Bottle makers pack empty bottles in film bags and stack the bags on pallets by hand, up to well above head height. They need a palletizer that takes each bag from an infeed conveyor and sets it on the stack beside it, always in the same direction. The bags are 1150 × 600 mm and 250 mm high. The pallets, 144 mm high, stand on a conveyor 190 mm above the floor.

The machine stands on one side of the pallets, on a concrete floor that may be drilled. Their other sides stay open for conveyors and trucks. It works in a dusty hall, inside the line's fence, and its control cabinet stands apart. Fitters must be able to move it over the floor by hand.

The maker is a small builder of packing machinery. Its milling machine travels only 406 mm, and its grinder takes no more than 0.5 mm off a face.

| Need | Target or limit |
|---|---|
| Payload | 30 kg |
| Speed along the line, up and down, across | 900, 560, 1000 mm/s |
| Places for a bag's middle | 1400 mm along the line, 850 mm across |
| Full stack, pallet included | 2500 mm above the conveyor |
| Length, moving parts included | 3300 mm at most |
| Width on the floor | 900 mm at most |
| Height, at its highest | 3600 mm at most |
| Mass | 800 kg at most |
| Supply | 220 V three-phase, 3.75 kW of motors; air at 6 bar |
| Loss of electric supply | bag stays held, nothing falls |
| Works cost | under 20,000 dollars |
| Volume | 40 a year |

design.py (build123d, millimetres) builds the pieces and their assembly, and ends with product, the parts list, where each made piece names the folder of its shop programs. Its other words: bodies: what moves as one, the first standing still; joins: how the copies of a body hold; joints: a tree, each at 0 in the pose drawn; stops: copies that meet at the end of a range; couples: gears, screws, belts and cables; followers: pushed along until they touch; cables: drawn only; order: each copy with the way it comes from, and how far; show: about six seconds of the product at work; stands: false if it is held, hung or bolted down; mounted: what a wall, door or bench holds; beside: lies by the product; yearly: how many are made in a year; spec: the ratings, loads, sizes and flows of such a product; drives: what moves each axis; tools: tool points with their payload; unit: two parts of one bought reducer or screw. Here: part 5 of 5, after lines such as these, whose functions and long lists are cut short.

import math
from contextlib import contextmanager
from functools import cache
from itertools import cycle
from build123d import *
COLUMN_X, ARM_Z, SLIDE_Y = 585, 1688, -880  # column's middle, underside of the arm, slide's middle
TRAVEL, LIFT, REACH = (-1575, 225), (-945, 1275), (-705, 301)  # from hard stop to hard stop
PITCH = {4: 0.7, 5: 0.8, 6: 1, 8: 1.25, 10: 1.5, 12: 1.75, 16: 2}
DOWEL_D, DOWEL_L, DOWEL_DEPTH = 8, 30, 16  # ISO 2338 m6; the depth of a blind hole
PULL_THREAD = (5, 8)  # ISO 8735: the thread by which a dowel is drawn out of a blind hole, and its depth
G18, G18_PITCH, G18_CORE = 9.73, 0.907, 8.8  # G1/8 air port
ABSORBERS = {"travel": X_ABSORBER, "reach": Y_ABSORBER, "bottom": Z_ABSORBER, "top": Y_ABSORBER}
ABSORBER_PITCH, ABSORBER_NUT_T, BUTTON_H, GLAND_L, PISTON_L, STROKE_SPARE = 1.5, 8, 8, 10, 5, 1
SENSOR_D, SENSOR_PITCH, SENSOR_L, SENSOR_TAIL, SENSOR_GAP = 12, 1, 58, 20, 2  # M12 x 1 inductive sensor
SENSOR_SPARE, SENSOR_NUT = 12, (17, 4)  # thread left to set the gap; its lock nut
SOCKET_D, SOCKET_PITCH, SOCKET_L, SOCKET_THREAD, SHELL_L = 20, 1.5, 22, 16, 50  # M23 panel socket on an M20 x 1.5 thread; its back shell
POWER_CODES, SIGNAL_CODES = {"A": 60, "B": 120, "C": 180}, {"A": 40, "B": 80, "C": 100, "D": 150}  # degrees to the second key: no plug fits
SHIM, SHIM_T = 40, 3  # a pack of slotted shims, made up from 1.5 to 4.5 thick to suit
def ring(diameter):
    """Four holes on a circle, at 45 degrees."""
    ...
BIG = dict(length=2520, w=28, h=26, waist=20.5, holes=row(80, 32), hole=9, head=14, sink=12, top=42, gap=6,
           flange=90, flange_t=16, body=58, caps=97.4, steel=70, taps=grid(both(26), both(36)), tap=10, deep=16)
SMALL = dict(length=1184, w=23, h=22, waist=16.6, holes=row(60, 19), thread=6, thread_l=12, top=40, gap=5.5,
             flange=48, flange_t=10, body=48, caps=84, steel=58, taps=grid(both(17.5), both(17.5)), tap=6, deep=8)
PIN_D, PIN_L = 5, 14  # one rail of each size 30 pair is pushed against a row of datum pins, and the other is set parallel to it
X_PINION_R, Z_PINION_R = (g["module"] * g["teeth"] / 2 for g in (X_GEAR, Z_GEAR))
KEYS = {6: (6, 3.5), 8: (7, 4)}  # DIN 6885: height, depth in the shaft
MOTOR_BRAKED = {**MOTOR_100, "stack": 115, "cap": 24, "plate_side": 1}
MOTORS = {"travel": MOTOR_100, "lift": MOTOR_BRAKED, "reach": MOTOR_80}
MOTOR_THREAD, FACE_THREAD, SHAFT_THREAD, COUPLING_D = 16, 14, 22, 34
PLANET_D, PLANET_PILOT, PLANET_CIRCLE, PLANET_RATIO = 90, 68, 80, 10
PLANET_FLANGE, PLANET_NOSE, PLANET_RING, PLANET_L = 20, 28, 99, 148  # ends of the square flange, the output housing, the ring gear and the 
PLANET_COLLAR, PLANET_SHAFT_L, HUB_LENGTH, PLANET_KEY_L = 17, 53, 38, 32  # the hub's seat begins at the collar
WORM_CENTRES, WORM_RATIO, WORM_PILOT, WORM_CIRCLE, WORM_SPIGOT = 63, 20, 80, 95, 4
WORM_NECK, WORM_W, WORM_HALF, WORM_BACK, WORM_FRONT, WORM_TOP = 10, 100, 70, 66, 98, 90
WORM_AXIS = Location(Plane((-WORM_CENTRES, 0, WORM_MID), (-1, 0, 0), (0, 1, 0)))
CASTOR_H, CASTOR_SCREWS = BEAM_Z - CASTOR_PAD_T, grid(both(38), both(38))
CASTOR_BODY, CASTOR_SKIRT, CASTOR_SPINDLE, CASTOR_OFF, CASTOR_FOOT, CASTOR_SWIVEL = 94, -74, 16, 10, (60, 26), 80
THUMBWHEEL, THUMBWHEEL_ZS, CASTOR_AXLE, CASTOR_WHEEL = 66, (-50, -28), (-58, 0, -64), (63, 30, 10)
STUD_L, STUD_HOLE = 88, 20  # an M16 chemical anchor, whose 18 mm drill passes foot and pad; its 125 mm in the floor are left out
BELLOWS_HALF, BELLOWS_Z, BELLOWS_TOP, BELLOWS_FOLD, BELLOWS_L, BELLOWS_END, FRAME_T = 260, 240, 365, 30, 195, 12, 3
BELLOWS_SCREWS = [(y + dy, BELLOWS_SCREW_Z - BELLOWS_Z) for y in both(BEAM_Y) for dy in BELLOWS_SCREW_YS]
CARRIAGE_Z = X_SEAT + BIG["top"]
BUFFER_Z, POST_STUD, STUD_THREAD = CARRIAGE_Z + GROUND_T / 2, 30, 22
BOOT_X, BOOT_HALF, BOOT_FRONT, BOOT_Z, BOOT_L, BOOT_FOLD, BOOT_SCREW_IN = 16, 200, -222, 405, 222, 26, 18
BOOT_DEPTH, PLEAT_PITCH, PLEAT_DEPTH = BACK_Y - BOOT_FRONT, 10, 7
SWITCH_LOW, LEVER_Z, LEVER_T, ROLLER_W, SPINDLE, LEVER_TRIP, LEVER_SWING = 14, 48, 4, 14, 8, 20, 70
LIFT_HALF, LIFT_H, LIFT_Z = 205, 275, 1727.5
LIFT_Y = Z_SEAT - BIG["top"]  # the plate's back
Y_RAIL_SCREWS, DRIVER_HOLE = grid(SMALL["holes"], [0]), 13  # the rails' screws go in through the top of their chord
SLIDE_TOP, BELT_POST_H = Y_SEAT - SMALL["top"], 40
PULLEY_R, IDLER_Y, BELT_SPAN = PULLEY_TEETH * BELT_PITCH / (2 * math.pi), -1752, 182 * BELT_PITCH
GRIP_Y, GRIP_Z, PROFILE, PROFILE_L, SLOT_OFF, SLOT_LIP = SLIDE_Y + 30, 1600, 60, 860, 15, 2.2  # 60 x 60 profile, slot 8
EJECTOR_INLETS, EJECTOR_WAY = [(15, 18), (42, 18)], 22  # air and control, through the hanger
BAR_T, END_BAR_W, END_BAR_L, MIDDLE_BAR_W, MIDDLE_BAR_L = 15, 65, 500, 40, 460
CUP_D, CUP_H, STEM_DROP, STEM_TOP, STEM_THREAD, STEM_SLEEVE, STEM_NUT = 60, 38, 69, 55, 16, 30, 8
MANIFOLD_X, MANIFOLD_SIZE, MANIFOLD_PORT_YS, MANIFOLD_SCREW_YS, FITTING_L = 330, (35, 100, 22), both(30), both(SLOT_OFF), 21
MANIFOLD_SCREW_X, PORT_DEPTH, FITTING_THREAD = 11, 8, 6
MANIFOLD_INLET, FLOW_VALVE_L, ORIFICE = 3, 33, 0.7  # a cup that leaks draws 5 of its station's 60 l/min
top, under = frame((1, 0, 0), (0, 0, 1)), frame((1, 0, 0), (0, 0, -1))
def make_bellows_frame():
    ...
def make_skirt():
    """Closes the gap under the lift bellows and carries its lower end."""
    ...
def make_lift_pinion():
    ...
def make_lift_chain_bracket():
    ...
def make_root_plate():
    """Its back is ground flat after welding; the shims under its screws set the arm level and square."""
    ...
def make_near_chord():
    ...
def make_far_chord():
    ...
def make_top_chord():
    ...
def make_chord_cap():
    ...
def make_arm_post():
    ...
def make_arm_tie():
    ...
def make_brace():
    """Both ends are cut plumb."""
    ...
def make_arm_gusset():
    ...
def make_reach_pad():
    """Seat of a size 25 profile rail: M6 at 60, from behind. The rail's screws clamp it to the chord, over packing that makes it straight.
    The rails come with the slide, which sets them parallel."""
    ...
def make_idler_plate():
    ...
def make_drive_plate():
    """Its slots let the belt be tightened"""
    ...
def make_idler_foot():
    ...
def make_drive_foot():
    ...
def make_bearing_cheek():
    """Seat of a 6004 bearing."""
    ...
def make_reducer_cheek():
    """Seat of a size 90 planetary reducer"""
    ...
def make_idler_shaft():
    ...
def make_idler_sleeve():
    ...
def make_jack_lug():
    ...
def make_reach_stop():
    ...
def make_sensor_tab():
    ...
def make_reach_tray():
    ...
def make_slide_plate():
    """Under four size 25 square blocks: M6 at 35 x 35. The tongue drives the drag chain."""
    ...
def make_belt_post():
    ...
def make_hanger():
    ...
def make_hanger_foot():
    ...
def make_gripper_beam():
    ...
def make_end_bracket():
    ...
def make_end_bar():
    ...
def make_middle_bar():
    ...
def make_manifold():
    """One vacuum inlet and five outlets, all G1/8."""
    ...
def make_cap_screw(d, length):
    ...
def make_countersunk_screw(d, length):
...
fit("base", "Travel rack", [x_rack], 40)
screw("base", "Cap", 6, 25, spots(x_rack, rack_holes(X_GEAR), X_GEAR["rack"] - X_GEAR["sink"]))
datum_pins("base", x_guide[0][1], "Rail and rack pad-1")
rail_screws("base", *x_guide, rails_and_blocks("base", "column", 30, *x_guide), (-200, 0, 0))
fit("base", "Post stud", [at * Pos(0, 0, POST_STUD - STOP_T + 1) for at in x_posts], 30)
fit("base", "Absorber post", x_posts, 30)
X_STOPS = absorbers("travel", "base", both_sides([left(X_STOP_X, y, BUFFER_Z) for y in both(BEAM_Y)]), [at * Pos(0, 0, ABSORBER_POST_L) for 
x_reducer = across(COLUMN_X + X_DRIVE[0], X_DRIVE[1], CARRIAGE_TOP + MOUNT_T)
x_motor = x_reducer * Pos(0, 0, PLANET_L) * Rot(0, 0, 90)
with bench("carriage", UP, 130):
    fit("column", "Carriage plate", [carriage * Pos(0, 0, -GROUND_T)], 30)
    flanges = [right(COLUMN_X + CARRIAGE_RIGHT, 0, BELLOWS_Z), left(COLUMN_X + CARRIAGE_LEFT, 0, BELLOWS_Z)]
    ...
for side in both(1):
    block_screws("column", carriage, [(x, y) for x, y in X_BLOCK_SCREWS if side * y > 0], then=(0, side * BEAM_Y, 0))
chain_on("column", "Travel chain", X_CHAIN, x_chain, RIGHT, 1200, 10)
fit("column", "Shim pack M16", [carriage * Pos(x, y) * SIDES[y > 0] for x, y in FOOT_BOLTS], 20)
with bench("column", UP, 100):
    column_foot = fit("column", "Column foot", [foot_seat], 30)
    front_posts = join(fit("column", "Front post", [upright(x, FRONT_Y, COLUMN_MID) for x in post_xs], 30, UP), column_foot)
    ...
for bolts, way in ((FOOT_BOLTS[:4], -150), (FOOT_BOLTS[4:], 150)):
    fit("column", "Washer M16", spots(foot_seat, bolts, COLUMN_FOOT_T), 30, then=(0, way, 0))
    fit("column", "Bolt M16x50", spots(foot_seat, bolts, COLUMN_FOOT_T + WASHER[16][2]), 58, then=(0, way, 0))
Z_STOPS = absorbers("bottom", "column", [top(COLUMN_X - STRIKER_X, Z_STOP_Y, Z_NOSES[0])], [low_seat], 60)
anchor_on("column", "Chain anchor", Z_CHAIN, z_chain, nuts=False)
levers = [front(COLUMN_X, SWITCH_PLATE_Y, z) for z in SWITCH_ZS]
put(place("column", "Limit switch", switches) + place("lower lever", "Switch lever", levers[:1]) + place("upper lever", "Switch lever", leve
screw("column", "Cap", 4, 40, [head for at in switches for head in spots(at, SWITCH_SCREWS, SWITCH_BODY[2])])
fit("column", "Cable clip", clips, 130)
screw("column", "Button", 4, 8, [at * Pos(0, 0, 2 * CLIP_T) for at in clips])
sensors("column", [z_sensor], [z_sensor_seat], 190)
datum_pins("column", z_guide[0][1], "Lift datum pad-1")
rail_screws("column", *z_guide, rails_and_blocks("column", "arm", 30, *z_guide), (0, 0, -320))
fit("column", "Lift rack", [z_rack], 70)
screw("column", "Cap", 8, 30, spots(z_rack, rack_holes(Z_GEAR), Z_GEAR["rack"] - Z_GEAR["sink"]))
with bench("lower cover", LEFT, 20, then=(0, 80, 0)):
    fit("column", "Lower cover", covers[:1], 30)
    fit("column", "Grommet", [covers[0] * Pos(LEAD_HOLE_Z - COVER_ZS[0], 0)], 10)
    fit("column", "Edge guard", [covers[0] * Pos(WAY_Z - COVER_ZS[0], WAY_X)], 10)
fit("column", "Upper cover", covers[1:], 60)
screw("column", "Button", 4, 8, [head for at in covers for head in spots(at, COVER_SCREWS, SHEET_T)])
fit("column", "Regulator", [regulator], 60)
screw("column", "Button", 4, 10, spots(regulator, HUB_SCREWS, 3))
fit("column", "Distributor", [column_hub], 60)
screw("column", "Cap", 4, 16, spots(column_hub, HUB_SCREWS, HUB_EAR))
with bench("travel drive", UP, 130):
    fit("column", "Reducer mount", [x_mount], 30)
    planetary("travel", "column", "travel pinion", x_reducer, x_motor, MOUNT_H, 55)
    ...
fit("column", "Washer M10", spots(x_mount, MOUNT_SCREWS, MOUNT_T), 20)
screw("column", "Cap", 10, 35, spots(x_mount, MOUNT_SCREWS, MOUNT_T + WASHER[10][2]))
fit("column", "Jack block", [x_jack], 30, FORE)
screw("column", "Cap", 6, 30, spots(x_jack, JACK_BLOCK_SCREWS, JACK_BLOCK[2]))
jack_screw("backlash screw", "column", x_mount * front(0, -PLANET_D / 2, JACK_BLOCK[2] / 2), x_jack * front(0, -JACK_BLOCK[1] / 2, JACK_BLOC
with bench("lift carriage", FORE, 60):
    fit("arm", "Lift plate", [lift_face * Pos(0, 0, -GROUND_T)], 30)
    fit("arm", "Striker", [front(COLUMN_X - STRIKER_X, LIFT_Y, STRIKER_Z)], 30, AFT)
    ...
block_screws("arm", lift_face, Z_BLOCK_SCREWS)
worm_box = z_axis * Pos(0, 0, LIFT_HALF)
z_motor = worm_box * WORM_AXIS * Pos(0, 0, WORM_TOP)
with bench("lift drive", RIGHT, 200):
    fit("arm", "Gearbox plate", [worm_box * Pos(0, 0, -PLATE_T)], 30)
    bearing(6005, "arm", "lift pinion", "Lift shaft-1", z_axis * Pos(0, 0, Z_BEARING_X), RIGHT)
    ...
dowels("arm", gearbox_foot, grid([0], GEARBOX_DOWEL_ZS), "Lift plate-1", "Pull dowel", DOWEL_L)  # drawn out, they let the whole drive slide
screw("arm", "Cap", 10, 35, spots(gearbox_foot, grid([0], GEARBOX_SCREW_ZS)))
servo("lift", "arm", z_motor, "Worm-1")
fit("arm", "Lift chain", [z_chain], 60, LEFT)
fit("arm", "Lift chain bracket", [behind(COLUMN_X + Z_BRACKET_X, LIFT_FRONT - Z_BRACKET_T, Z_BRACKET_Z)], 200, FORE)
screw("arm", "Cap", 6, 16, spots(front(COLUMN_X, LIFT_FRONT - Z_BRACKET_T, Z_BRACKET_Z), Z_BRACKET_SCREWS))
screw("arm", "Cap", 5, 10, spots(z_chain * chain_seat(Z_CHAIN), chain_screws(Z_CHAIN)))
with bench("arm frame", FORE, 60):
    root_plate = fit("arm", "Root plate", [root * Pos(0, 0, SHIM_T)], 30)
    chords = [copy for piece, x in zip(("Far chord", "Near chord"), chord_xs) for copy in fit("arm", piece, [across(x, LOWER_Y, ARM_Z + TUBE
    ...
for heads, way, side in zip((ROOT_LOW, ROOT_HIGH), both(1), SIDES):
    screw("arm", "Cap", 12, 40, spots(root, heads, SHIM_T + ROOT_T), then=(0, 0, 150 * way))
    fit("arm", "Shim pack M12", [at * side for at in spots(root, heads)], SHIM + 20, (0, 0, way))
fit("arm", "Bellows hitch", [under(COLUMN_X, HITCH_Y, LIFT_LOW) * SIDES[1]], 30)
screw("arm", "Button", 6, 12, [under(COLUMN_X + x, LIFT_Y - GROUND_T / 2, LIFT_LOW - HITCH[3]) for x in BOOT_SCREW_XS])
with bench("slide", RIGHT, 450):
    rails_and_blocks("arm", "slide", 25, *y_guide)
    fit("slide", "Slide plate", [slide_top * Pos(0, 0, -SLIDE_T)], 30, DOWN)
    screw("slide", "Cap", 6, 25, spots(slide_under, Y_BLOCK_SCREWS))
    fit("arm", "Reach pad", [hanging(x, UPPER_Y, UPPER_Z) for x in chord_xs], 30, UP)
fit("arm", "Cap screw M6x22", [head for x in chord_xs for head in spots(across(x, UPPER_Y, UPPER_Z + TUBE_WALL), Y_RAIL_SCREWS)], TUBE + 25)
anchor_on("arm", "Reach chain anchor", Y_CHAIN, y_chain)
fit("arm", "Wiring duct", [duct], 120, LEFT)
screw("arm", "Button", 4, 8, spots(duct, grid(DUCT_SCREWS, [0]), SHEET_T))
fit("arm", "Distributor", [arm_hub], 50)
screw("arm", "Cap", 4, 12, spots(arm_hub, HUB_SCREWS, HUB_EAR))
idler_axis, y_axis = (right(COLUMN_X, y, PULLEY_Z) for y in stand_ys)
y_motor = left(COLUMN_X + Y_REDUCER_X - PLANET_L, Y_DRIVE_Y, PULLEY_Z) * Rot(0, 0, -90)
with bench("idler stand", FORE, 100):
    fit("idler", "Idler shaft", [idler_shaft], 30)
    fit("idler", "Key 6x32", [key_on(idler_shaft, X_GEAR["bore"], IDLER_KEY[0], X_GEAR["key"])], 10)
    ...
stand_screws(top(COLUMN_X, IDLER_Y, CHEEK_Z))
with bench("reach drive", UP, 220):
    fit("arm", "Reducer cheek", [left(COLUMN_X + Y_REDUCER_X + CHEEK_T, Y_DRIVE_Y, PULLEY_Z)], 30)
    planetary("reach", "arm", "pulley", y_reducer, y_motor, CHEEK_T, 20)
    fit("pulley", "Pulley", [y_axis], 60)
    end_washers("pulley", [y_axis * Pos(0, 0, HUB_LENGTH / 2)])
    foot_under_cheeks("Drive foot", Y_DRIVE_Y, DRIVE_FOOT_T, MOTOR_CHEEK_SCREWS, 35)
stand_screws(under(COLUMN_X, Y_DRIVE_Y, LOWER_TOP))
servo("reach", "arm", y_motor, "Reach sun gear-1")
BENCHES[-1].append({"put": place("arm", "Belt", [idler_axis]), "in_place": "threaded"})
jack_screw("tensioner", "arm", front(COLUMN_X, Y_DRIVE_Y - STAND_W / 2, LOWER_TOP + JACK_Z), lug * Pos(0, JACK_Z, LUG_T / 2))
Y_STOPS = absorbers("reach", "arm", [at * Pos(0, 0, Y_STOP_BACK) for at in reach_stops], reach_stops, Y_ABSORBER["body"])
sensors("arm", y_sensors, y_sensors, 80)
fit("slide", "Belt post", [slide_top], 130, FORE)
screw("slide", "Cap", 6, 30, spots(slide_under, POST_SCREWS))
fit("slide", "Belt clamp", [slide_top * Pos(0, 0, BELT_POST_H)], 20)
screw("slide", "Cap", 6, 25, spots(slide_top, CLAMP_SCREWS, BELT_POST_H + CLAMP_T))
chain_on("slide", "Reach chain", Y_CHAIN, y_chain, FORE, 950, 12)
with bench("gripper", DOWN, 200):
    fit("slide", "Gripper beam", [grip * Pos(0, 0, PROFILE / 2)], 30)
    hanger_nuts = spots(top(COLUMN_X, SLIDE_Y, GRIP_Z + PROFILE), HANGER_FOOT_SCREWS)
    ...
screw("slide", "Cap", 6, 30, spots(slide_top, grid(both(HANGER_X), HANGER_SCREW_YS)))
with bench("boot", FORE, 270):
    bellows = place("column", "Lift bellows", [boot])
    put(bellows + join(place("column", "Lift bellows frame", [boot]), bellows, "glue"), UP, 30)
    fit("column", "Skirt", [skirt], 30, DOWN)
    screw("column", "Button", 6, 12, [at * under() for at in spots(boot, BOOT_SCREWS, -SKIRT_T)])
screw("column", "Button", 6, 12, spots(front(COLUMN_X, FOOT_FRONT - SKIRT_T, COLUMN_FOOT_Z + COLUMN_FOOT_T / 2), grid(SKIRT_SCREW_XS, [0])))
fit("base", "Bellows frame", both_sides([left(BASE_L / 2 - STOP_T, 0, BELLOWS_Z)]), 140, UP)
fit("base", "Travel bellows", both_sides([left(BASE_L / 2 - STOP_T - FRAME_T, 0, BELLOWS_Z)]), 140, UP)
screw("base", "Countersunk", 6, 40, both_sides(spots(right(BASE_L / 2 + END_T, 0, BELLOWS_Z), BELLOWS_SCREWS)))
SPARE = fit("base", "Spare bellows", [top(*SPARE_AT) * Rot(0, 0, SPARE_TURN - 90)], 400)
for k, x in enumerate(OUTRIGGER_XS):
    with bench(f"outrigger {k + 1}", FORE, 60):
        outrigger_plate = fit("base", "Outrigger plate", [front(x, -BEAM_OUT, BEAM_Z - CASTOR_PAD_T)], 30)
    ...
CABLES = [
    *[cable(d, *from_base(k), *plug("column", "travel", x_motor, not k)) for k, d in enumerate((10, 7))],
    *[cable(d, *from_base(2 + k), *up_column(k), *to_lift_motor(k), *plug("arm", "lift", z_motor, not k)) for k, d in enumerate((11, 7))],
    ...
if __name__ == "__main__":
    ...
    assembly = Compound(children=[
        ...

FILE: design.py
        *[at * make_worm_case() for at in AT["Worm case"]],  # Worm case
        *[at * make_worm_cover() for at in AT["Worm cover"]],  # Worm cover
        *[at * make_worm_wheel() for at in AT["Worm wheel"]],  # Worm wheel
        *[at * make_worm() for at in AT["Worm"]],  # Worm
        *[at * make_countersunk_screw(8, 30) for at in AT["Countersunk screw M8x30"]],  # Countersunk screw M8x30
        *[at * make_lift_pinion() for at in AT["Lift pinion"]],  # Lift pinion
        *[at * make_pull_dowel() for at in AT["Pull dowel"]],  # Pull dowel
        *[at * make_cap_screw(10, 35) for at in AT["Cap screw M10x35"]],  # Cap screw M10x35
        *[at * make_motor_case("lift") for at in AT["Lift motor case"]],  # Lift motor case
        *[at * make_stator("lift") for at in AT["Lift stator"]],  # Lift stator
        *[at * make_encoder_cap("lift") for at in AT["Lift encoder cap"]],  # Lift encoder cap
        *[at * make_brake() for at in AT["Lift brake"]],  # Lift brake
        *[at * make_rotor("lift") for at in AT["Lift rotor"]],  # Lift rotor
        *[at * make_lift_chain() for at in AT["Lift chain"]],  # Lift chain
        *[at * make_lift_chain_bracket() for at in AT["Lift chain bracket"]],  # Lift chain bracket
        *[at * make_root_plate() for at in AT["Root plate"]],  # Root plate
        *[at * make_far_chord() for at in AT["Far chord"]],  # Far chord
        *[at * make_near_chord() for at in AT["Near chord"]],  # Near chord
        *[at * make_arm_gusset() for at in AT["Arm gusset"]],  # Arm gusset
        *[at * make_arm_tie() for at in AT["Arm tie"]],  # Arm tie
        *[at * make_arm_post() for at in AT["Arm post"]],  # Arm post
        *[at * make_idler_plate() for at in AT["Idler plate"]],  # Idler plate
        *[at * make_drive_plate() for at in AT["Drive plate"]],  # Drive plate
        *[at * make_jack_lug() for at in AT["Jack lug"]],  # Jack lug
        *[at * make_top_chord() for at in AT["Top chord"]],  # Top chord
        *[at * make_chord_cap() for at in AT["Chord cap"]],  # Chord cap
        *[at * make_brace() for at in AT["Brace"]],  # Brace
        *[at * make_reach_stop() for at in AT["Reach stop"]],  # Reach stop
        *[at * make_reach_pad() for at in AT["Reach pad"]],  # Reach pad
        *[at * make_sensor_tab() for at in AT["Sensor tab"]],  # Sensor tab
        *[at * make_reach_tray() for at in AT["Reach tray"]],  # Reach tray
        *[at * make_cap_screw(12, 40) for at in AT["Cap screw M12x40"]],  # Cap screw M12x40
        *[at * make_shim_pack(12) for at in AT["Shim pack M12"]],  # Shim pack M12
        *[at * make_small_block() for at in AT["Block 25"]],  # Block 25
        *[at * make_small_rail() for at in AT["Rail 25"]],  # Rail 25
        *[at * make_slide_plate() for at in AT["Slide plate"]],  # Slide plate
        *[at * make_reach_chain_anchor() for at in AT["Reach chain anchor"]],  # Reach chain anchor
        *[at * make_duct() for at in AT["Wiring duct"]],  # Wiring duct
        *[at * make_cap_screw(4, 12) for at in AT["Cap screw M4x12"]],  # Cap screw M4x12
        *[at * make_idler_shaft() for at in AT["Idler shaft"]],  # Idler shaft
        *[at * make_pulley() for at in AT["Pulley"]],  # Pulley
        *[at * make_idler_sleeve() for at in AT["Idler sleeve"]],  # Idler sleeve
        *[at * make_bearing_cheek() for at in AT["Bearing cheek"]],  # Bearing cheek
        *[at * make_bearing_ring(6004, False) for at in AT["Bearing 6004 inner ring"]],  # Bearing 6004 inner ring
        *[at * make_bearing_ring(6004, True) for at in AT["Bearing 6004 outer ring"]],  # Bearing 6004 outer ring
        *[at * make_idler_foot() for at in AT["Idler foot"]],  # Idler foot
        *[at * make_washer(10) for at in AT["Washer M10"]],  # Washer M10
        *[at * make_reducer_cheek() for at in AT["Reducer cheek"]],  # Reducer cheek
        *[at * make_reducer_nose() for at in AT["Reach reducer nose"]],  # Reach reducer nose
        *[at * make_ring_gear() for at in AT["Reach ring gear"]],  # Reach ring gear
        *[at * make_reducer_adapter("reach") for at in AT["Reach reducer adapter"]],  # Reach reducer adapter
        *[at * make_planet_carrier() for at in AT["Reach planet carrier"]],  # Reach planet carrier
        *[at * make_sun_gear() for at in AT["Reach sun gear"]],  # Reach sun gear
        *[at * make_cap_screw(6, 20) for at in AT["Cap screw M6x20"]],  # Cap screw M6x20
        *[at * make_drive_foot() for at in AT["Drive foot"]],  # Drive foot
        *[at * make_countersunk_screw(8, 35) for at in AT["Countersunk screw M8x35"]],  # Countersunk screw M8x35
        *[at * make_motor_case("reach") for at in AT["Reach motor case"]],  # Reach motor case
        *[at * make_stator("reach") for at in AT["Reach stator"]],  # Reach stator
        *[at * make_encoder_cap("reach") for at in AT["Reach encoder cap"]],  # Reach encoder cap
        *[at * make_rotor("reach") for at in AT["Reach rotor"]],  # Reach rotor
        *[at * make_belt() for at in AT["Belt"]],  # Belt
        *[at * make_bolt(8, 35) for at in AT["Bolt M8x35"]],  # Bolt M8x35
        *[at * make_nut(8) for at in AT["Nut M8"]],  # Nut M8
        *[at * make_absorber("reach") for at in AT["Reach absorber"]],  # Reach absorber
        *[at * make_absorber_plunger("reach") for at in AT["Reach absorber plunger"]],  # Reach absorber plunger
        *[at * make_absorber_nut("reach") for at in AT["Reach absorber nut"]],  # Reach absorber nut
        *[at * make_belt_post() for at in AT["Belt post"]],  # Belt post
        *[at * make_cap_screw(6, 30) for at in AT["Cap screw M6x30"]],  # Cap screw M6x30
        *[at * make_belt_clamp() for at in AT["Belt clamp"]],  # Belt clamp
        *[at * make_reach_chain() for at in AT["Reach chain"]],  # Reach chain
        *[at * make_cap_screw(5, 12) for at in AT["Cap screw M5x12"]],  # Cap screw M5x12
        *[at * make_gripper_beam() for at in AT["Gripper beam"]],  # Gripper beam
        *[at * make_slot_nut() for at in AT["Slot nut"]],  # Slot nut
        *[at * make_end_bracket() for at in AT["End bracket"]],  # End bracket
        *[at * make_cap_screw(6, 35) for at in AT["Cap screw M6x35"]],  # Cap screw M6x35
        *[at * make_end_bar() for at in AT["End bar"]],  # End bar
        *[at * make_middle_bar() for at in AT["Middle bar"]],  # Middle bar
        *[at * make_stem_sleeve() for at in AT["Stem sleeve"]],  # Stem sleeve
        *[at * make_stem_plunger() for at in AT["Stem plunger"]],  # Stem plunger
        *[at * make_cup() for at in AT["Cup"]],  # Cup
        *[at * make_nut(STEM_THREAD, STEM_NUT) for at in AT["Stem nut"]],  # Stem nut
        *[at * make_manifold() for at in AT["Manifold"]],  # Manifold
        *[at * make_fitting() for at in AT["Push-in fitting"]],  # Push-in fitting
        *[at * make_flow_valve() for at in AT["Flow valve"]],  # Flow valve
        *[at * make_hanger_foot() for at in AT["Hanger foot"]],  # Hanger foot
        *[at * make_hanger() for at in AT["Hanger"]],  # Hanger
        *[at * make_countersunk_screw(6, 25) for at in AT["Countersunk screw M6x25"]],  # Countersunk screw M6x25
        *[at * make_ejector() for at in AT["Ejector"]],  # Ejector
        *[at * make_cap_screw(5, 30) for at in AT["Cap screw M5x30"]],  # Cap screw M5x30
        *[at * make_lift_bellows() for at in AT["Lift bellows"]],  # Lift bellows
        *[at * make_lift_bellows_frame() for at in AT["Lift bellows frame"]],  # Lift bellows frame
        *[at * make_skirt() for at in AT["Skirt"]],  # Skirt
        *[at * make_bellows_frame() for at in AT["Bellows frame"]],  # Bellows frame
        *[at * make_travel_bellows() for at in AT["Travel bellows"]],  # Travel bellows
        *[at * make_countersunk_screw(6, 40) for at in AT["Countersunk screw M6x40"]],  # Countersunk screw M6x40
        *[at * make_spare_bellows() for at in AT["Spare bellows"]],  # Spare bellows
    ])


def made(material, finish, *names):
    return {name: {"folder": name.lower().replace(" ", "_"), "material": material, "finish": finish} for name in names}


def unit(bought, material, finish, grams, threads=(), **more):
    return {"bought": bought, "material": material, "finish": finish, "grams": round(grams, 1), **({"threads": list(threads)} if threads else {}), **more}


def threads(face, points, d, depth, pitch=None, male=False):
    ends = lambda x, y: [[round(part, 3) for part in (face * Pos(x, y, z)).position] for z in (0, -depth)]
    return [{"male": male, "d": d, "pitch": pitch or PITCH[d], **dict(zip(("from", "to"), ends(x, y)))} for x, y in points]


def rail_set(number, size, kind, newtons, grams_a_mm, block_grams, tapped=()):
    name = f"profile rail and carriage {number}, {kind}, {size['length']} long, {newtons} kN"
    return {f"Rail {number}": unit(name, "bearing steel", "ground steel", grams_a_mm * size["length"], tapped),
            f"Block {number}": unit(name, "bearing steel", "ground steel", block_grams, threads(top(z=size["top"]), size["taps"], size["tap"], size["deep"]))}


def absorber_set(axis, case_grams, plunger_grams, nut_grams):
    name, size = axis.capitalize(), ABSORBERS[axis]
    thread = f"M{size['d']} x {ABSORBER_PITCH}"
    absorber = f"hydraulic shock absorber {thread}, self-compensating, {size['stroke']} mm stroke, {size['joules']} J, spring return, nose as stop"
    return {f"{name} absorber": unit(absorber, "steel", "blackened steel", case_grams, threads(top(), ORIGIN, size["d"], size["body"], ABSORBER_PITCH, True)),
            f"{name} absorber plunger": unit(absorber, "steel", "bright steel", plunger_grams),
            f"{name} absorber nut": unit(f"thin nut {thread}, steel", "steel", "blackened steel", nut_grams, threads(top(z=ABSORBER_NUT_T), ORIGIN, size["d"], ABSORBER_NUT_T, ABSORBER_PITCH))}


def socket_set(piece, codes, kind):
    return {f"{piece} {code}": unit(f"{kind}, coding {code}, panel, M20 x 1.5, IP67", "brass", "nickel", 75, SOCKET_TAIL) for code in codes}


def servo_set(axis, rating, grams):
    name, motor = axis.capitalize(), f"AC servo motor {MOTORS[axis]['frame']} mm frame, 220 V, {rating}, 3000 rpm, keyed shaft, absolute encoder"
    return {f"{name} motor case": unit(motor, "aluminium", "black paint", 0.3 * grams), f"{name} stator": unit(motor, "copper", "copper", 0.33 * grams),
            f"{name} rotor": unit(motor, "steel", "bright steel", 0.27 * grams), f"{name} encoder cap": unit(motor, "aluminium", "black paint", 0.1 * grams),
            **({"Lift brake": unit(motor, "steel", "zinc steel", 900)} if axis == "lift" else {})}


def planetary_set(axis):
    name, reducer = axis.capitalize(), f"planetary reducer size {PLANET_D}, {PLANET_RATIO}:1, 80 N m, 160 N m peak, output shaft 22, 3.2 kN radial at 30 mm, for a {MOTORS[axis]['frame']} mm servo"
    return {f"{name} reducer nose": unit(reducer, "steel", "black paint", 1400, threads(under(), ring(PLANET_CIRCLE), 6, FACE_THREAD)),
            f"{name} ring gear": unit(reducer, "steel", "bright steel", 1100),
            f"{name} reducer adapter": unit(reducer, "aluminium", "black paint", 600, threads(top(z=PLANET_L), ring(MOTORS[axis]["circle"]), MOTORS[axis]["screw"], MOTOR_THREAD)),
            f"{name} planet carrier": unit(reducer, "steel", "bright steel", 850, threads(under(z=-PLANET_SHAFT_L), [(0, 0)], 8, SHAFT_THREAD)),
            f"{name} sun gear": unit(reducer, "steel", "bright steel", 200)}


def standard(name):
    kinds = {"Cap screw": "ISO4762", "Button screw": "ISO7380", "Countersunk screw": "ISO10642", "Bolt": "ISO4017", "Nut": "ISO4032", "Washer": "ISO7089"}
    kind, _, size = name.rpartition(" M")
    return {name: {"bought": f"{kinds[kind]} M{size}"}} if kind in kinds else {}


def mouth(at, length):
    return [round(part, 1) for part in (at * Pos(0, 0, length - 3)).position]


def slide(name, on, moves, at, axis, stroke):
    return {"name": name, "type": "slide", "on": on, "moves": moves, "at": list(at), "axis": list(axis), "range": list(stroke)}


def hinge(name, on, at, axis, **more):
    return {"name": name, "type": "hinge", "on": on, "moves": name, "at": [round(part, 3) for part in at.position], "axis": list(axis), **more}


WHITE, ZINC, STEEL, ALUMINIUM, ORIGIN = "#efeee8 paint", "zinc steel", "mild steel S235", "aluminium 6061-T6", [(0, 0)]
CASTOR = "levelling castor 80, plate 96 x 96, thumbwheel, 500 kg"
WORM_BOX = f"worm gearbox size {WORM_CENTRES}, {WORM_RATIO}:1, 100 N m at 3000 rpm, 200 N m peak, hollow shaft 25, for a 100 mm servo"
BELLOWS = "way cover bellows, coated fabric on PVC ribs, M6 inserts, {} x {}, {} extended"
LIFT_BELLOWS = BELLOWS.format(2 * BOOT_HALF, BOOT_DEPTH, 2700)  # hitched, it spans 2449 at the top stop
SWITCH, STEM = "limit switch with roller lever, 20 degrees to open, 70 in all, 1 NC 1 NO, 24 V", "level compensator M16, 20 mm stroke, with bellows suction cup 60 mm, silicone, 95 N"
SOCKET_TAIL = threads(top(), ORIGIN, SOCKET_D, SOCKET_THREAD, SOCKET_PITCH, True)
STRUCK_BY = dict(zip(X_STOPS + Y_STOPS + Z_STOPS, 2 * X_FLANGES + 2 * ["Slide plate-1"] + ["Striker-1", "Lift stop-1"]))
DEGREES = 180 / math.pi

product = {
    "name": "Single-column linear bottle palletizer",
    "yearly": 40,
    "pieces": {
        **made(STEEL, WHITE, "Base beam", "Cross tube", "Keel", "Castor pad", "Outrigger seat", "Outrigger tube", "Outrigger plate", "Deck", "Deck strip", "Sensor flag", "Rail pad", "Rail and rack pad", "End plate", "Stop block",
               "Leg", "Foot", "Foot gusset", "Floor pad", "Tray arm", "Connector plate", "Travel tray",
               "Column foot", "Front post", "Rear post", "Rack post", "Post spacer", "Column tie", "Stop tie", "Switch plate", "Column cap", "Lift datum pad", "Lift rack pad", "Lift stop",
               "Absorber seat", "Boot bearer", "Lift trough", "Lower cover", "Upper cover", "Lift plate", "Striker", "Switch cam", "Gearbox plate", "Lift chain bracket",
               "Root plate", "Far chord", "Near chord", "Top chord", "Chord cap", "Arm post", "Arm tie", "Brace", "Arm gusset", "Idler plate", "Drive plate", "Jack lug", "Reach stop",
               "Reach pad", "Sensor tab", "Reach tray", "Idler foot", "Drive foot", "Bearing cheek", "Reducer cheek"),
        **made(STEEL, ZINC, "Absorber post", "Jack block", "Carriage plate", "Carriage flange", "Travel chain bracket", "Sensor bracket", "Reducer mount", "Skirt", "Bellows frame", "Bellows hitch"),
        **made("stainless steel 304", "stainless steel", "Guide strip"),
        **made("alloy steel 42CrMo4", "blackened steel", "Travel pinion", "Lift pinion"),
        **made("steel C45", "bright steel", "Lift shaft", "Lift spacer", "Idler shaft", "Idler sleeve", "End washer"),
        **made(ALUMINIUM, "aluminium", "Slide plate", "Belt post", "Hanger", "Hanger foot", "End bracket", "End bar", "Middle bar", "Manifold"),
        **made("aluminium 6063-T6", "aluminium", "Gripper beam"),
        **{name: entry for piece in AT for name, entry in standard(piece).items()},
        "Floor stud": unit("chemical anchor stud M16, 8.8, zinc-plated", "steel", ZINC, 140, threads(top(), ORIGIN, 16, STUD_L, male=True)),
        "Post stud": {"bought": f"ROD M8x{POST_STUD}"}, "Dowel": {"bought": f"ISO2338 {DOWEL_D}x{DOWEL_L}"}, "Datum pin": {"bought": f"ISO2338 {PIN_D}x{PIN_L}"},
        **{f"Shim pack M{d}": unit(f"slotted alignment shims {SHIM} x {SHIM} for M{d}, stainless, pack of {SHIM_T} mm", "stainless steel 304", "stainless steel", grams)
           for d, grams in ((12, 29), (16, 26))},
        "Serrated washer": unit("serrated lock washer DIN 6798 A for M6, zinc-plated", "spring steel", ZINC, 0.4),
        "Pull dowel": unit(f"parallel pin with internal thread ISO 8735 {DOWEL_D} m6 x {DOWEL_L}, M{PULL_THREAD[0]}, hardened, with air flat", "steel", "ground steel", 10),
        **{f"Bearing {number} {part} ring": {"bought": f"BEARING {number}"} for number in (6004, 6005) for part in ("inner", "outer")},
        **{f"Bearing 6007 {part} ring": unit("deep groove ball bearing 6007-2RS, 35 x 62 x 14, 16.8 kN, 10.2 kN static", "bearing steel", "ground steel", grams)
           for part, grams in (("inner", 75), ("outer", 85))},
        **{f"Key {w}x{length}": unit(f"parallel key DIN6885 A {w} x {KEYS[w][0]} x {length}, steel C45", "steel C45", "bright steel", 0.0075 * w * KEYS[w][0] * length)
           for w, length in ((6, 32), (8, 32), (8, 80))},
        "Slot nut": unit("T-slot nut for profile, slot 8, M6, steel", "mild steel", ZINC, 10, threads(top(z=-1), ORIGIN, 6, 7.2)),
        **rail_set(30, BIG, "flanged", 38.7, 4.47, 1090), **rail_set(25, SMALL, "standard, tapped from behind", 26.5, 3.35, 510, threads(under(), Y_RAIL_SCREWS, SMALL["thread"], SMALL["thread_l"])),
        **absorber_set("travel", 600, 90, 32), **absorber_set("reach", 300, 35, 25), **absorber_set("bottom", 560, 70, 32), **absorber_set("top", 300, 35, 25),
        "Travel rack": unit("gear rack module 2, 24 x 24, C45, hardened teeth, 2.25 m", "steel C45", "blackened steel", 9100),
        "Lift rack": unit("gear rack module 3, 29 x 29, C45, hardened teeth, 2.5 m", "steel C45", "blackened steel", 14250),
        **servo_set("travel", "1.5 kW, 4.8 N m", 5000), **servo_set("lift", "1.5 kW, 4.8 N m, with 24 V holding brake 8 N m", 4600), **servo_set("reach", "0.75 kW, 2.4 N m", 3000),
        **planetary_set("travel"), **planetary_set("reach"),

        "Worm case": unit(WORM_BOX, "aluminium", "#24509c paint", 3000, threads(under(), ring(WORM_CIRCLE), 8, FACE_THREAD)
                          + threads(WORM_AXIS * Pos(0, 0, WORM_TOP), ring(MOTOR_BRAKED["circle"]), MOTOR_BRAKED["screw"], MOTOR_THREAD)),
        "Worm cover": unit(WORM_BOX, "aluminium", "aluminium", 200), "Worm wheel": unit(WORM_BOX, "phosphor bronze", "bronze", 2300), "Worm": unit(WORM_BOX, "steel", "bright steel", 700),
        "Belt": unit("timing belt HTD 8M, 30 wide, polyurethane with steel cords, open, 3120 long", "rubber", "#e4e2d8 plastic", 590, flexible=True),
        "Pulley": unit("timing pulley HTD 8M, 26 teeth, 30 mm belt, bore 22, keyway", "aluminium 6061", "aluminium", 280),
        "Belt clamp": unit("toothed clamp plate HTD 8M, 30 mm belt", "aluminium 6061", "aluminium", 200),
        "Castor": unit(CASTOR, "aluminium", "#e9e4d2 paint", 800), "Castor wheel": unit(CASTOR, "PA6", "black plastic", 110),
        "Castor thumbwheel": unit(CASTOR, "PA6", "#8e2020 plastic", 80, threads(top(CASTOR_OFF, 0, THUMBWHEEL_ZS[1]), ORIGIN, CASTOR_SPINDLE, THUMBWHEEL_ZS[1] - THUMBWHEEL_ZS[0])),
        "Castor foot": unit(CASTOR, "steel", "black rubber", 260, threads(top(CASTOR_OFF, 0, -20), ORIGIN, CASTOR_SPINDLE, CASTOR_H - 20 - CASTOR_FOOT[1], male=True)),
        "Travel bellows": unit(BELLOWS.format(2 * BELLOWS_HALF, BELLOWS_TOP - BELLOWS_Z, 2100), "PVC", "#1d2028 plastic", 2400,
                               [thread for face, inserts in end_frames(BELLOWS_L, BELLOWS_SCREWS) for thread in threads(face, inserts, 6, BELLOWS_END)]),
        "Lift bellows": unit(LIFT_BELLOWS, "PVC", "#1d2028 plastic", 3100, [thread for face, inserts in boot_inserts() for thread in threads(face, inserts, 6, BELLOWS_END)]),
        "Lift bellows frame": unit(LIFT_BELLOWS, "aluminium", "aluminium", 180),
        "Spare bellows": unit(f"spare {LIFT_BELLOWS}", "PVC", "#14161c plastic", 3100),
        "Travel chain": unit("drag chain 35 x 75, R80, driven end with strain relief, 1.55 m", "PA6", "black plastic", 2200),
        "Lift chain": unit("drag chain 35 x 75, R80, driven end with strain relief, 1.47 m", "PA6", "black plastic", 2000),
        "Reach chain": unit("drag chain 23 x 41, R65, driven end with strain relief, 0.85 m", "PA6", "black plastic", 560),
        "Chain anchor": unit("end bracket with strain relief for drag chain 35 x 75", "PA6-GF30", "black plastic", 80),
        "Reach chain anchor": unit("end bracket with strain relief for drag chain 23 x 41", "PA6-GF30", "black plastic", 38),
        "Sensor": unit("inductive proximity sensor M12 x 1, 4 mm on steel and aluminium alike, PNP, 24 V", "brass", "nickel", 36,
                       threads(top(z=SENSOR_SPARE), ORIGIN, SENSOR_D, SENSOR_SPARE + SENSOR_L, SENSOR_PITCH, True)),
        "Sensor nut": unit("thin nut M12 x 1, brass", "brass", "nickel", 4, threads(top(z=SENSOR_NUT[1]), ORIGIN, SENSOR_D, SENSOR_NUT[1], SENSOR_PITCH)),
        **socket_set("Power inlet", POWER_CODES, "keyed power inlet M23, 8 poles, earth first, 630 V, 30 A"),
        **socket_set("Signal socket", SIGNAL_CODES, "keyed signal connector M23, 12 poles, 160 V, 7 A"),
        "Back shell": unit("sealed back shell M20 x 1.5 with cable gland, 6 to 12 mm, IP67", "brass", "nickel", 75, threads(under(), ORIGIN, SOCKET_D, SOCKET_THREAD, SOCKET_PITCH)),
        "Earth terminal": unit("ring terminal M6 for a 6 mm2 earth wire, tinned", "copper", "nickel", 3),
        "Cable clip": unit("P-clip for a 4.5 mm cable, M4", "PA6", "black plastic", 1),
        "Grommet": unit("rubber grommet for a 30 mm hole in 2 mm sheet", "rubber", "black rubber", 4),
        "Edge guard": unit("rubber edge grommet for a 100 x 56 opening in 2 mm sheet", "rubber", "black rubber", 11),
        "Air bulkhead": unit("push-in bulkhead union M20 x 1.5, 8 mm tube, 10 bar", "brass", "nickel", 60, SOCKET_TAIL),
        "Distributor": unit("field bus IO-Link master, eight M12 ports, Y-coded bus and supply in and out, 24 V, short-circuit proof, IP67", "PBT", "dark grey plastic", 260),
        "Limit switch": unit(SWITCH, "zinc", "#5b9cc8 paint", 150), "Switch lever": unit(SWITCH, "steel", ZINC, 30),
        "Regulator": unit("filter regulator with gauge and bracket, 8 mm tube, 0.5 to 8 bar", "aluminium", "light grey paint", 420),
        "Wiring duct": unit("slotted wiring duct 25 x 50", "PVC", "#e8eaea plastic", 210),
        "Ejector": unit("two-station vacuum ejector with IO-Link, 2 x 60 l/min, 24 V normally open supply and blow-off valves, check valves, vacuum switches, silencers", "aluminium", "#dcd8d0 paint", 520,
                        [thread for at in (under(*EJECTOR_INLETS[0]), *ejector_outlets()) for thread in threads(at, ORIGIN, G18, PORT_DEPTH, G18_PITCH)]),
        "Push-in fitting": unit("push-in pneumatic fitting G1/8, 8 mm tube, straight, 10 bar", "brass", "nickel", 17, threads(top(), ORIGIN, G18, FITTING_THREAD, G18_PITCH, True)),
        "Flow valve": unit("vacuum saving valve G1/8, 0.7 mm orifice, with push-in fitting for 8 mm tube", "brass", "nickel", 28, threads(top(), ORIGIN, G18, FITTING_THREAD, G18_PITCH, True)),
        "Stem sleeve": unit(STEM, "brass", "brass", 80, threads(top(z=STEM_SLEEVE), ORIGIN, STEM_THREAD, STEM_SLEEVE, 1, True)),
        "Stem plunger": unit(STEM, "brass", "nickel", 95), "Cup": unit(STEM, "silicone", "#2478c8 plastic", 30),
        "Stem nut": unit("thin nut M16 x 1, brass", "brass", "brass", 20, threads(top(z=STEM_NUT), ORIGIN, STEM_THREAD, STEM_NUT, 1)),
    },
    "bodies": BODIES,
    "joins": JOINS,  # every screw but the earth screws is set in medium thread locker as well, which is not listed
    "joints": [
        slide("travel", "base", "column", (COLUMN_X, 0, CARRIAGE_Z), RIGHT, TRAVEL),
        slide("lift", "column", "arm", (COLUMN_X, LIFT_Y, LIFT_Z), UP, LIFT),
        slide("reach", "arm", "slide", (COLUMN_X, SLIDE_Y, SLIDE_TOP), AFT, REACH),
        hinge("travel pinion", "column", x_reducer, UP), hinge("travel rotor", "column", x_motor, UP),
        hinge("lift pinion", "arm", worm_box, RIGHT), hinge("lift rotor", "arm", z_motor, UP),
        hinge("pulley", "arm", y_axis, RIGHT), hinge("idler", "arm", idler_axis, RIGHT), hinge("reach rotor", "arm", y_motor, RIGHT),
        hinge("lower lever", "column", levers[0], AFT, range=[0, LEVER_SWING]), hinge("upper lever", "column", levers[1], FORE, range=[0, LEVER_SWING]),
        *[slide(one["joint"], one["on"], one["joint"], one["at"].position, outward(one["at"], -1), (0, one["stroke"])) for one in PLUNGERS],
    ],
    "stops": [
        *[{"joint": joint, "at": end, "between": [STRUCK_BY[case], case]}
          for joint, ends, cases in (("travel", TRAVEL[::-1], X_STOPS), ("reach", REACH, Y_STOPS), ("lift", LIFT, Z_STOPS)) for end, case in zip(ends, cases)],
        *[{"joint": one["joint"], "at": end, "between": [one["plunger"], one["case"]]} for one in PLUNGERS for end in (0, one["stroke"])],
    ],
    "couples": [
        {"follows": "travel pinion", "drive": "travel", "ratio": DEGREES / X_PINION_R, "between": ["Travel pinion-1", "Travel rack-1"]},
        {"follows": "travel rotor", "drive": "travel pinion", "ratio": PLANET_RATIO, "between": ["Travel sun gear-1", "Travel planet carrier-1"], "unit": True},
        {"follows": "lift pinion", "drive": "lift", "ratio": -DEGREES / Z_PINION_R, "between": ["Lift pinion-1", "Lift rack-1"]},
        {"follows": "lift rotor", "drive": "lift pinion", "ratio": WORM_RATIO, "between": ["Worm-1", "Worm wheel-1"], "unit": True},
        {"follows": "pulley", "drive": "reach", "ratio": DEGREES / PULLEY_R, "between": ["Pulley-2", "Belt clamp-1"], "belt": "Belt-1"},  # the clamp rides the straight run
        {"follows": "idler", "drive": "pulley", "between": ["Pulley-1", "Pulley-2"], "belt": "Belt-1"},
        {"follows": "reach rotor", "drive": "pulley", "ratio": PLANET_RATIO, "between": ["Reach sun gear-1", "Reach planet carrier-1"], "unit": True},
    ],
    "followers": [
        *[{"joint": lever, "between": [f"Switch lever-{k + 1}", "Switch cam-1"], "toward": -1} for k, lever in enumerate(("lower lever", "upper lever"))],
        *[{"joint": one["joint"], "between": [one["plunger"], STRUCK_BY[one["case"]]], "toward": -1} for one in PLUNGERS],
    ],
    "drives": [
        {"joint": "travel", "by": ["Travel stator-1", "Travel rotor-1"], "rated": 1500, "peak": 4500, "speed": 900},
        {"joint": "lift", "by": ["Lift stator-1", "Lift rotor-1"], "rated": 2100, "peak": 5500, "speed": 560, "brake": True},
        {"joint": "reach", "by": ["Reach stator-1", "Reach rotor-1"], "rated": 680, "peak": 2000, "speed": 1000},
    ],
    "tools": [{"on": "Gripper beam-1", "at": [COLUMN_X, GRIP_Y, GRIP_Z - BAR_T - STEM_DROP - CUP_H], "payload_kg": 30}],
    # The robot works inside the line's fence. Between the limits its cups' lips go from 568 to 2718 above the floor, and the pallets stand on a low
    # conveyor, 190 high: a 250 mm first layer on a 144 mm pallet has its top at 584, and the full 2500 mm stack at 2690.
    # The ramps are set by the cups, which hold 10 x 95 = 950 N and pass side force by friction (0.5): 30 kg ask 30 x (9.81 + lift + level / 0.5) N.
    #   At work: travel 1.2, reach 1.6, lift 2 m/s2. All at once they ask 474 N: a factor of 2, and of 1.6 with two cups unsealed.
    #   Stop ramps: travel 2 m/s2 (203 mm), reach 3 (167 mm), lift 4 (39 mm). All at once they ask 631 N: a factor of 1.5.
    # Slow-downs and limits use the stop ramps; the lift's home sensor is its lower slow-down. Only the upper limit brakes harder, at 5 m/s2 in 31 mm,
    # which lightens the load. Stop buttons and gate switches work a safety relay, stop category 1: the drives run down the stop ramps, the brake
    # falls in, and after 0.6 s the contactor opens. If the supply fails, dynamic brakes whose resistors keep to the same ramps stop travel and reach,
    # and a buffer in the console keeps the lift drive's controls, its brake and the safety relay alive for 1 s, so that the lift runs down its own
    # stop ramp (631 N in all) before the brake falls in. The brake alone would stop it at 8.5 m/s2 (765 N in all).
    # That brake holds 8 N m against the load's 3.3; should it slip, the shorted motor lets
    # the arm sink onto the bottom absorber, where it is also set down before its drive is taken off. The ejector keeps its vacuum without current.
    # Supply is all from the console:
    #   220 V three-phase from three servo drives, to power inlets A (travel), B (lift): 9 A (27 A peak), 4 x 1.5 mm2; and C (reach): 4.5 A (14 A peak), 4 x 1 mm2.
    #   Each drive has a breaker and a braking resistor of its own, and trips on its motor's overload.
    #   The fourth core earths each motor. Two more cores in the lift cable take 24 V, 0.8 A from the lift drive to the brake.
    #   Earth, 6 mm2, from the stud on the connector plate to screws of its own on the carriage plate and on the lift plate, each on bare steel.
    #   5 V, 0.2 A from each drive to its encoder, through signal sockets A, B and C.
    #   24 V, fused at 4 A, and field bus, through signal socket D, to the bus inlet of the column's distributor (two travel limits, two slow-downs, of which
    #   the near one is home too; lift home sensor, two lift limit switches), and from its bus outlet to the arm's distributor (two reach limits, two
    #   slow-downs, of which the inner is home too).
    #   One IO-Link port there feeds the ejector, and carries its four valves and two vacuum switches.
    #   Air, 6 bar, from the bulkhead through the regulator to the ejector; each station draws on one manifold and, through flow valves, five cups.
    "cables": CABLES,
    "order": BENCHES[0],
    "show": [
        {"move": {"travel": 110, "reach": 200, "lift": -600}, "seconds": 1.4},
        {"move": {"lift": 520}, "seconds": 2.3},
        {"move": {"travel": -850, "reach": -350}, "seconds": 1.9},
        {"move": {"lift": 320}, "seconds": 0.7},
        {"move": {"travel": 0, "reach": 0, "lift": 0}, "seconds": 1.8},
    ],
    "stands": False, "mounted": FLOOR_PADS + FLOOR_STUDS,  # it is rolled only with its outriggers on
    "beside": SPARE,
    "spec": {
        "grams": 740000, "volts": 220, "watts": 3750,  # with the outriggers
        "flows": [{"of": "air", "bar": 0.6, "in": mouth(valves[0], FLOW_VALVE_L), "out": mouth(inlet, FITTING_L), "bore": ORIFICE} for valves, inlet in zip(outlets, inlets)],  # vacuum
    },
}
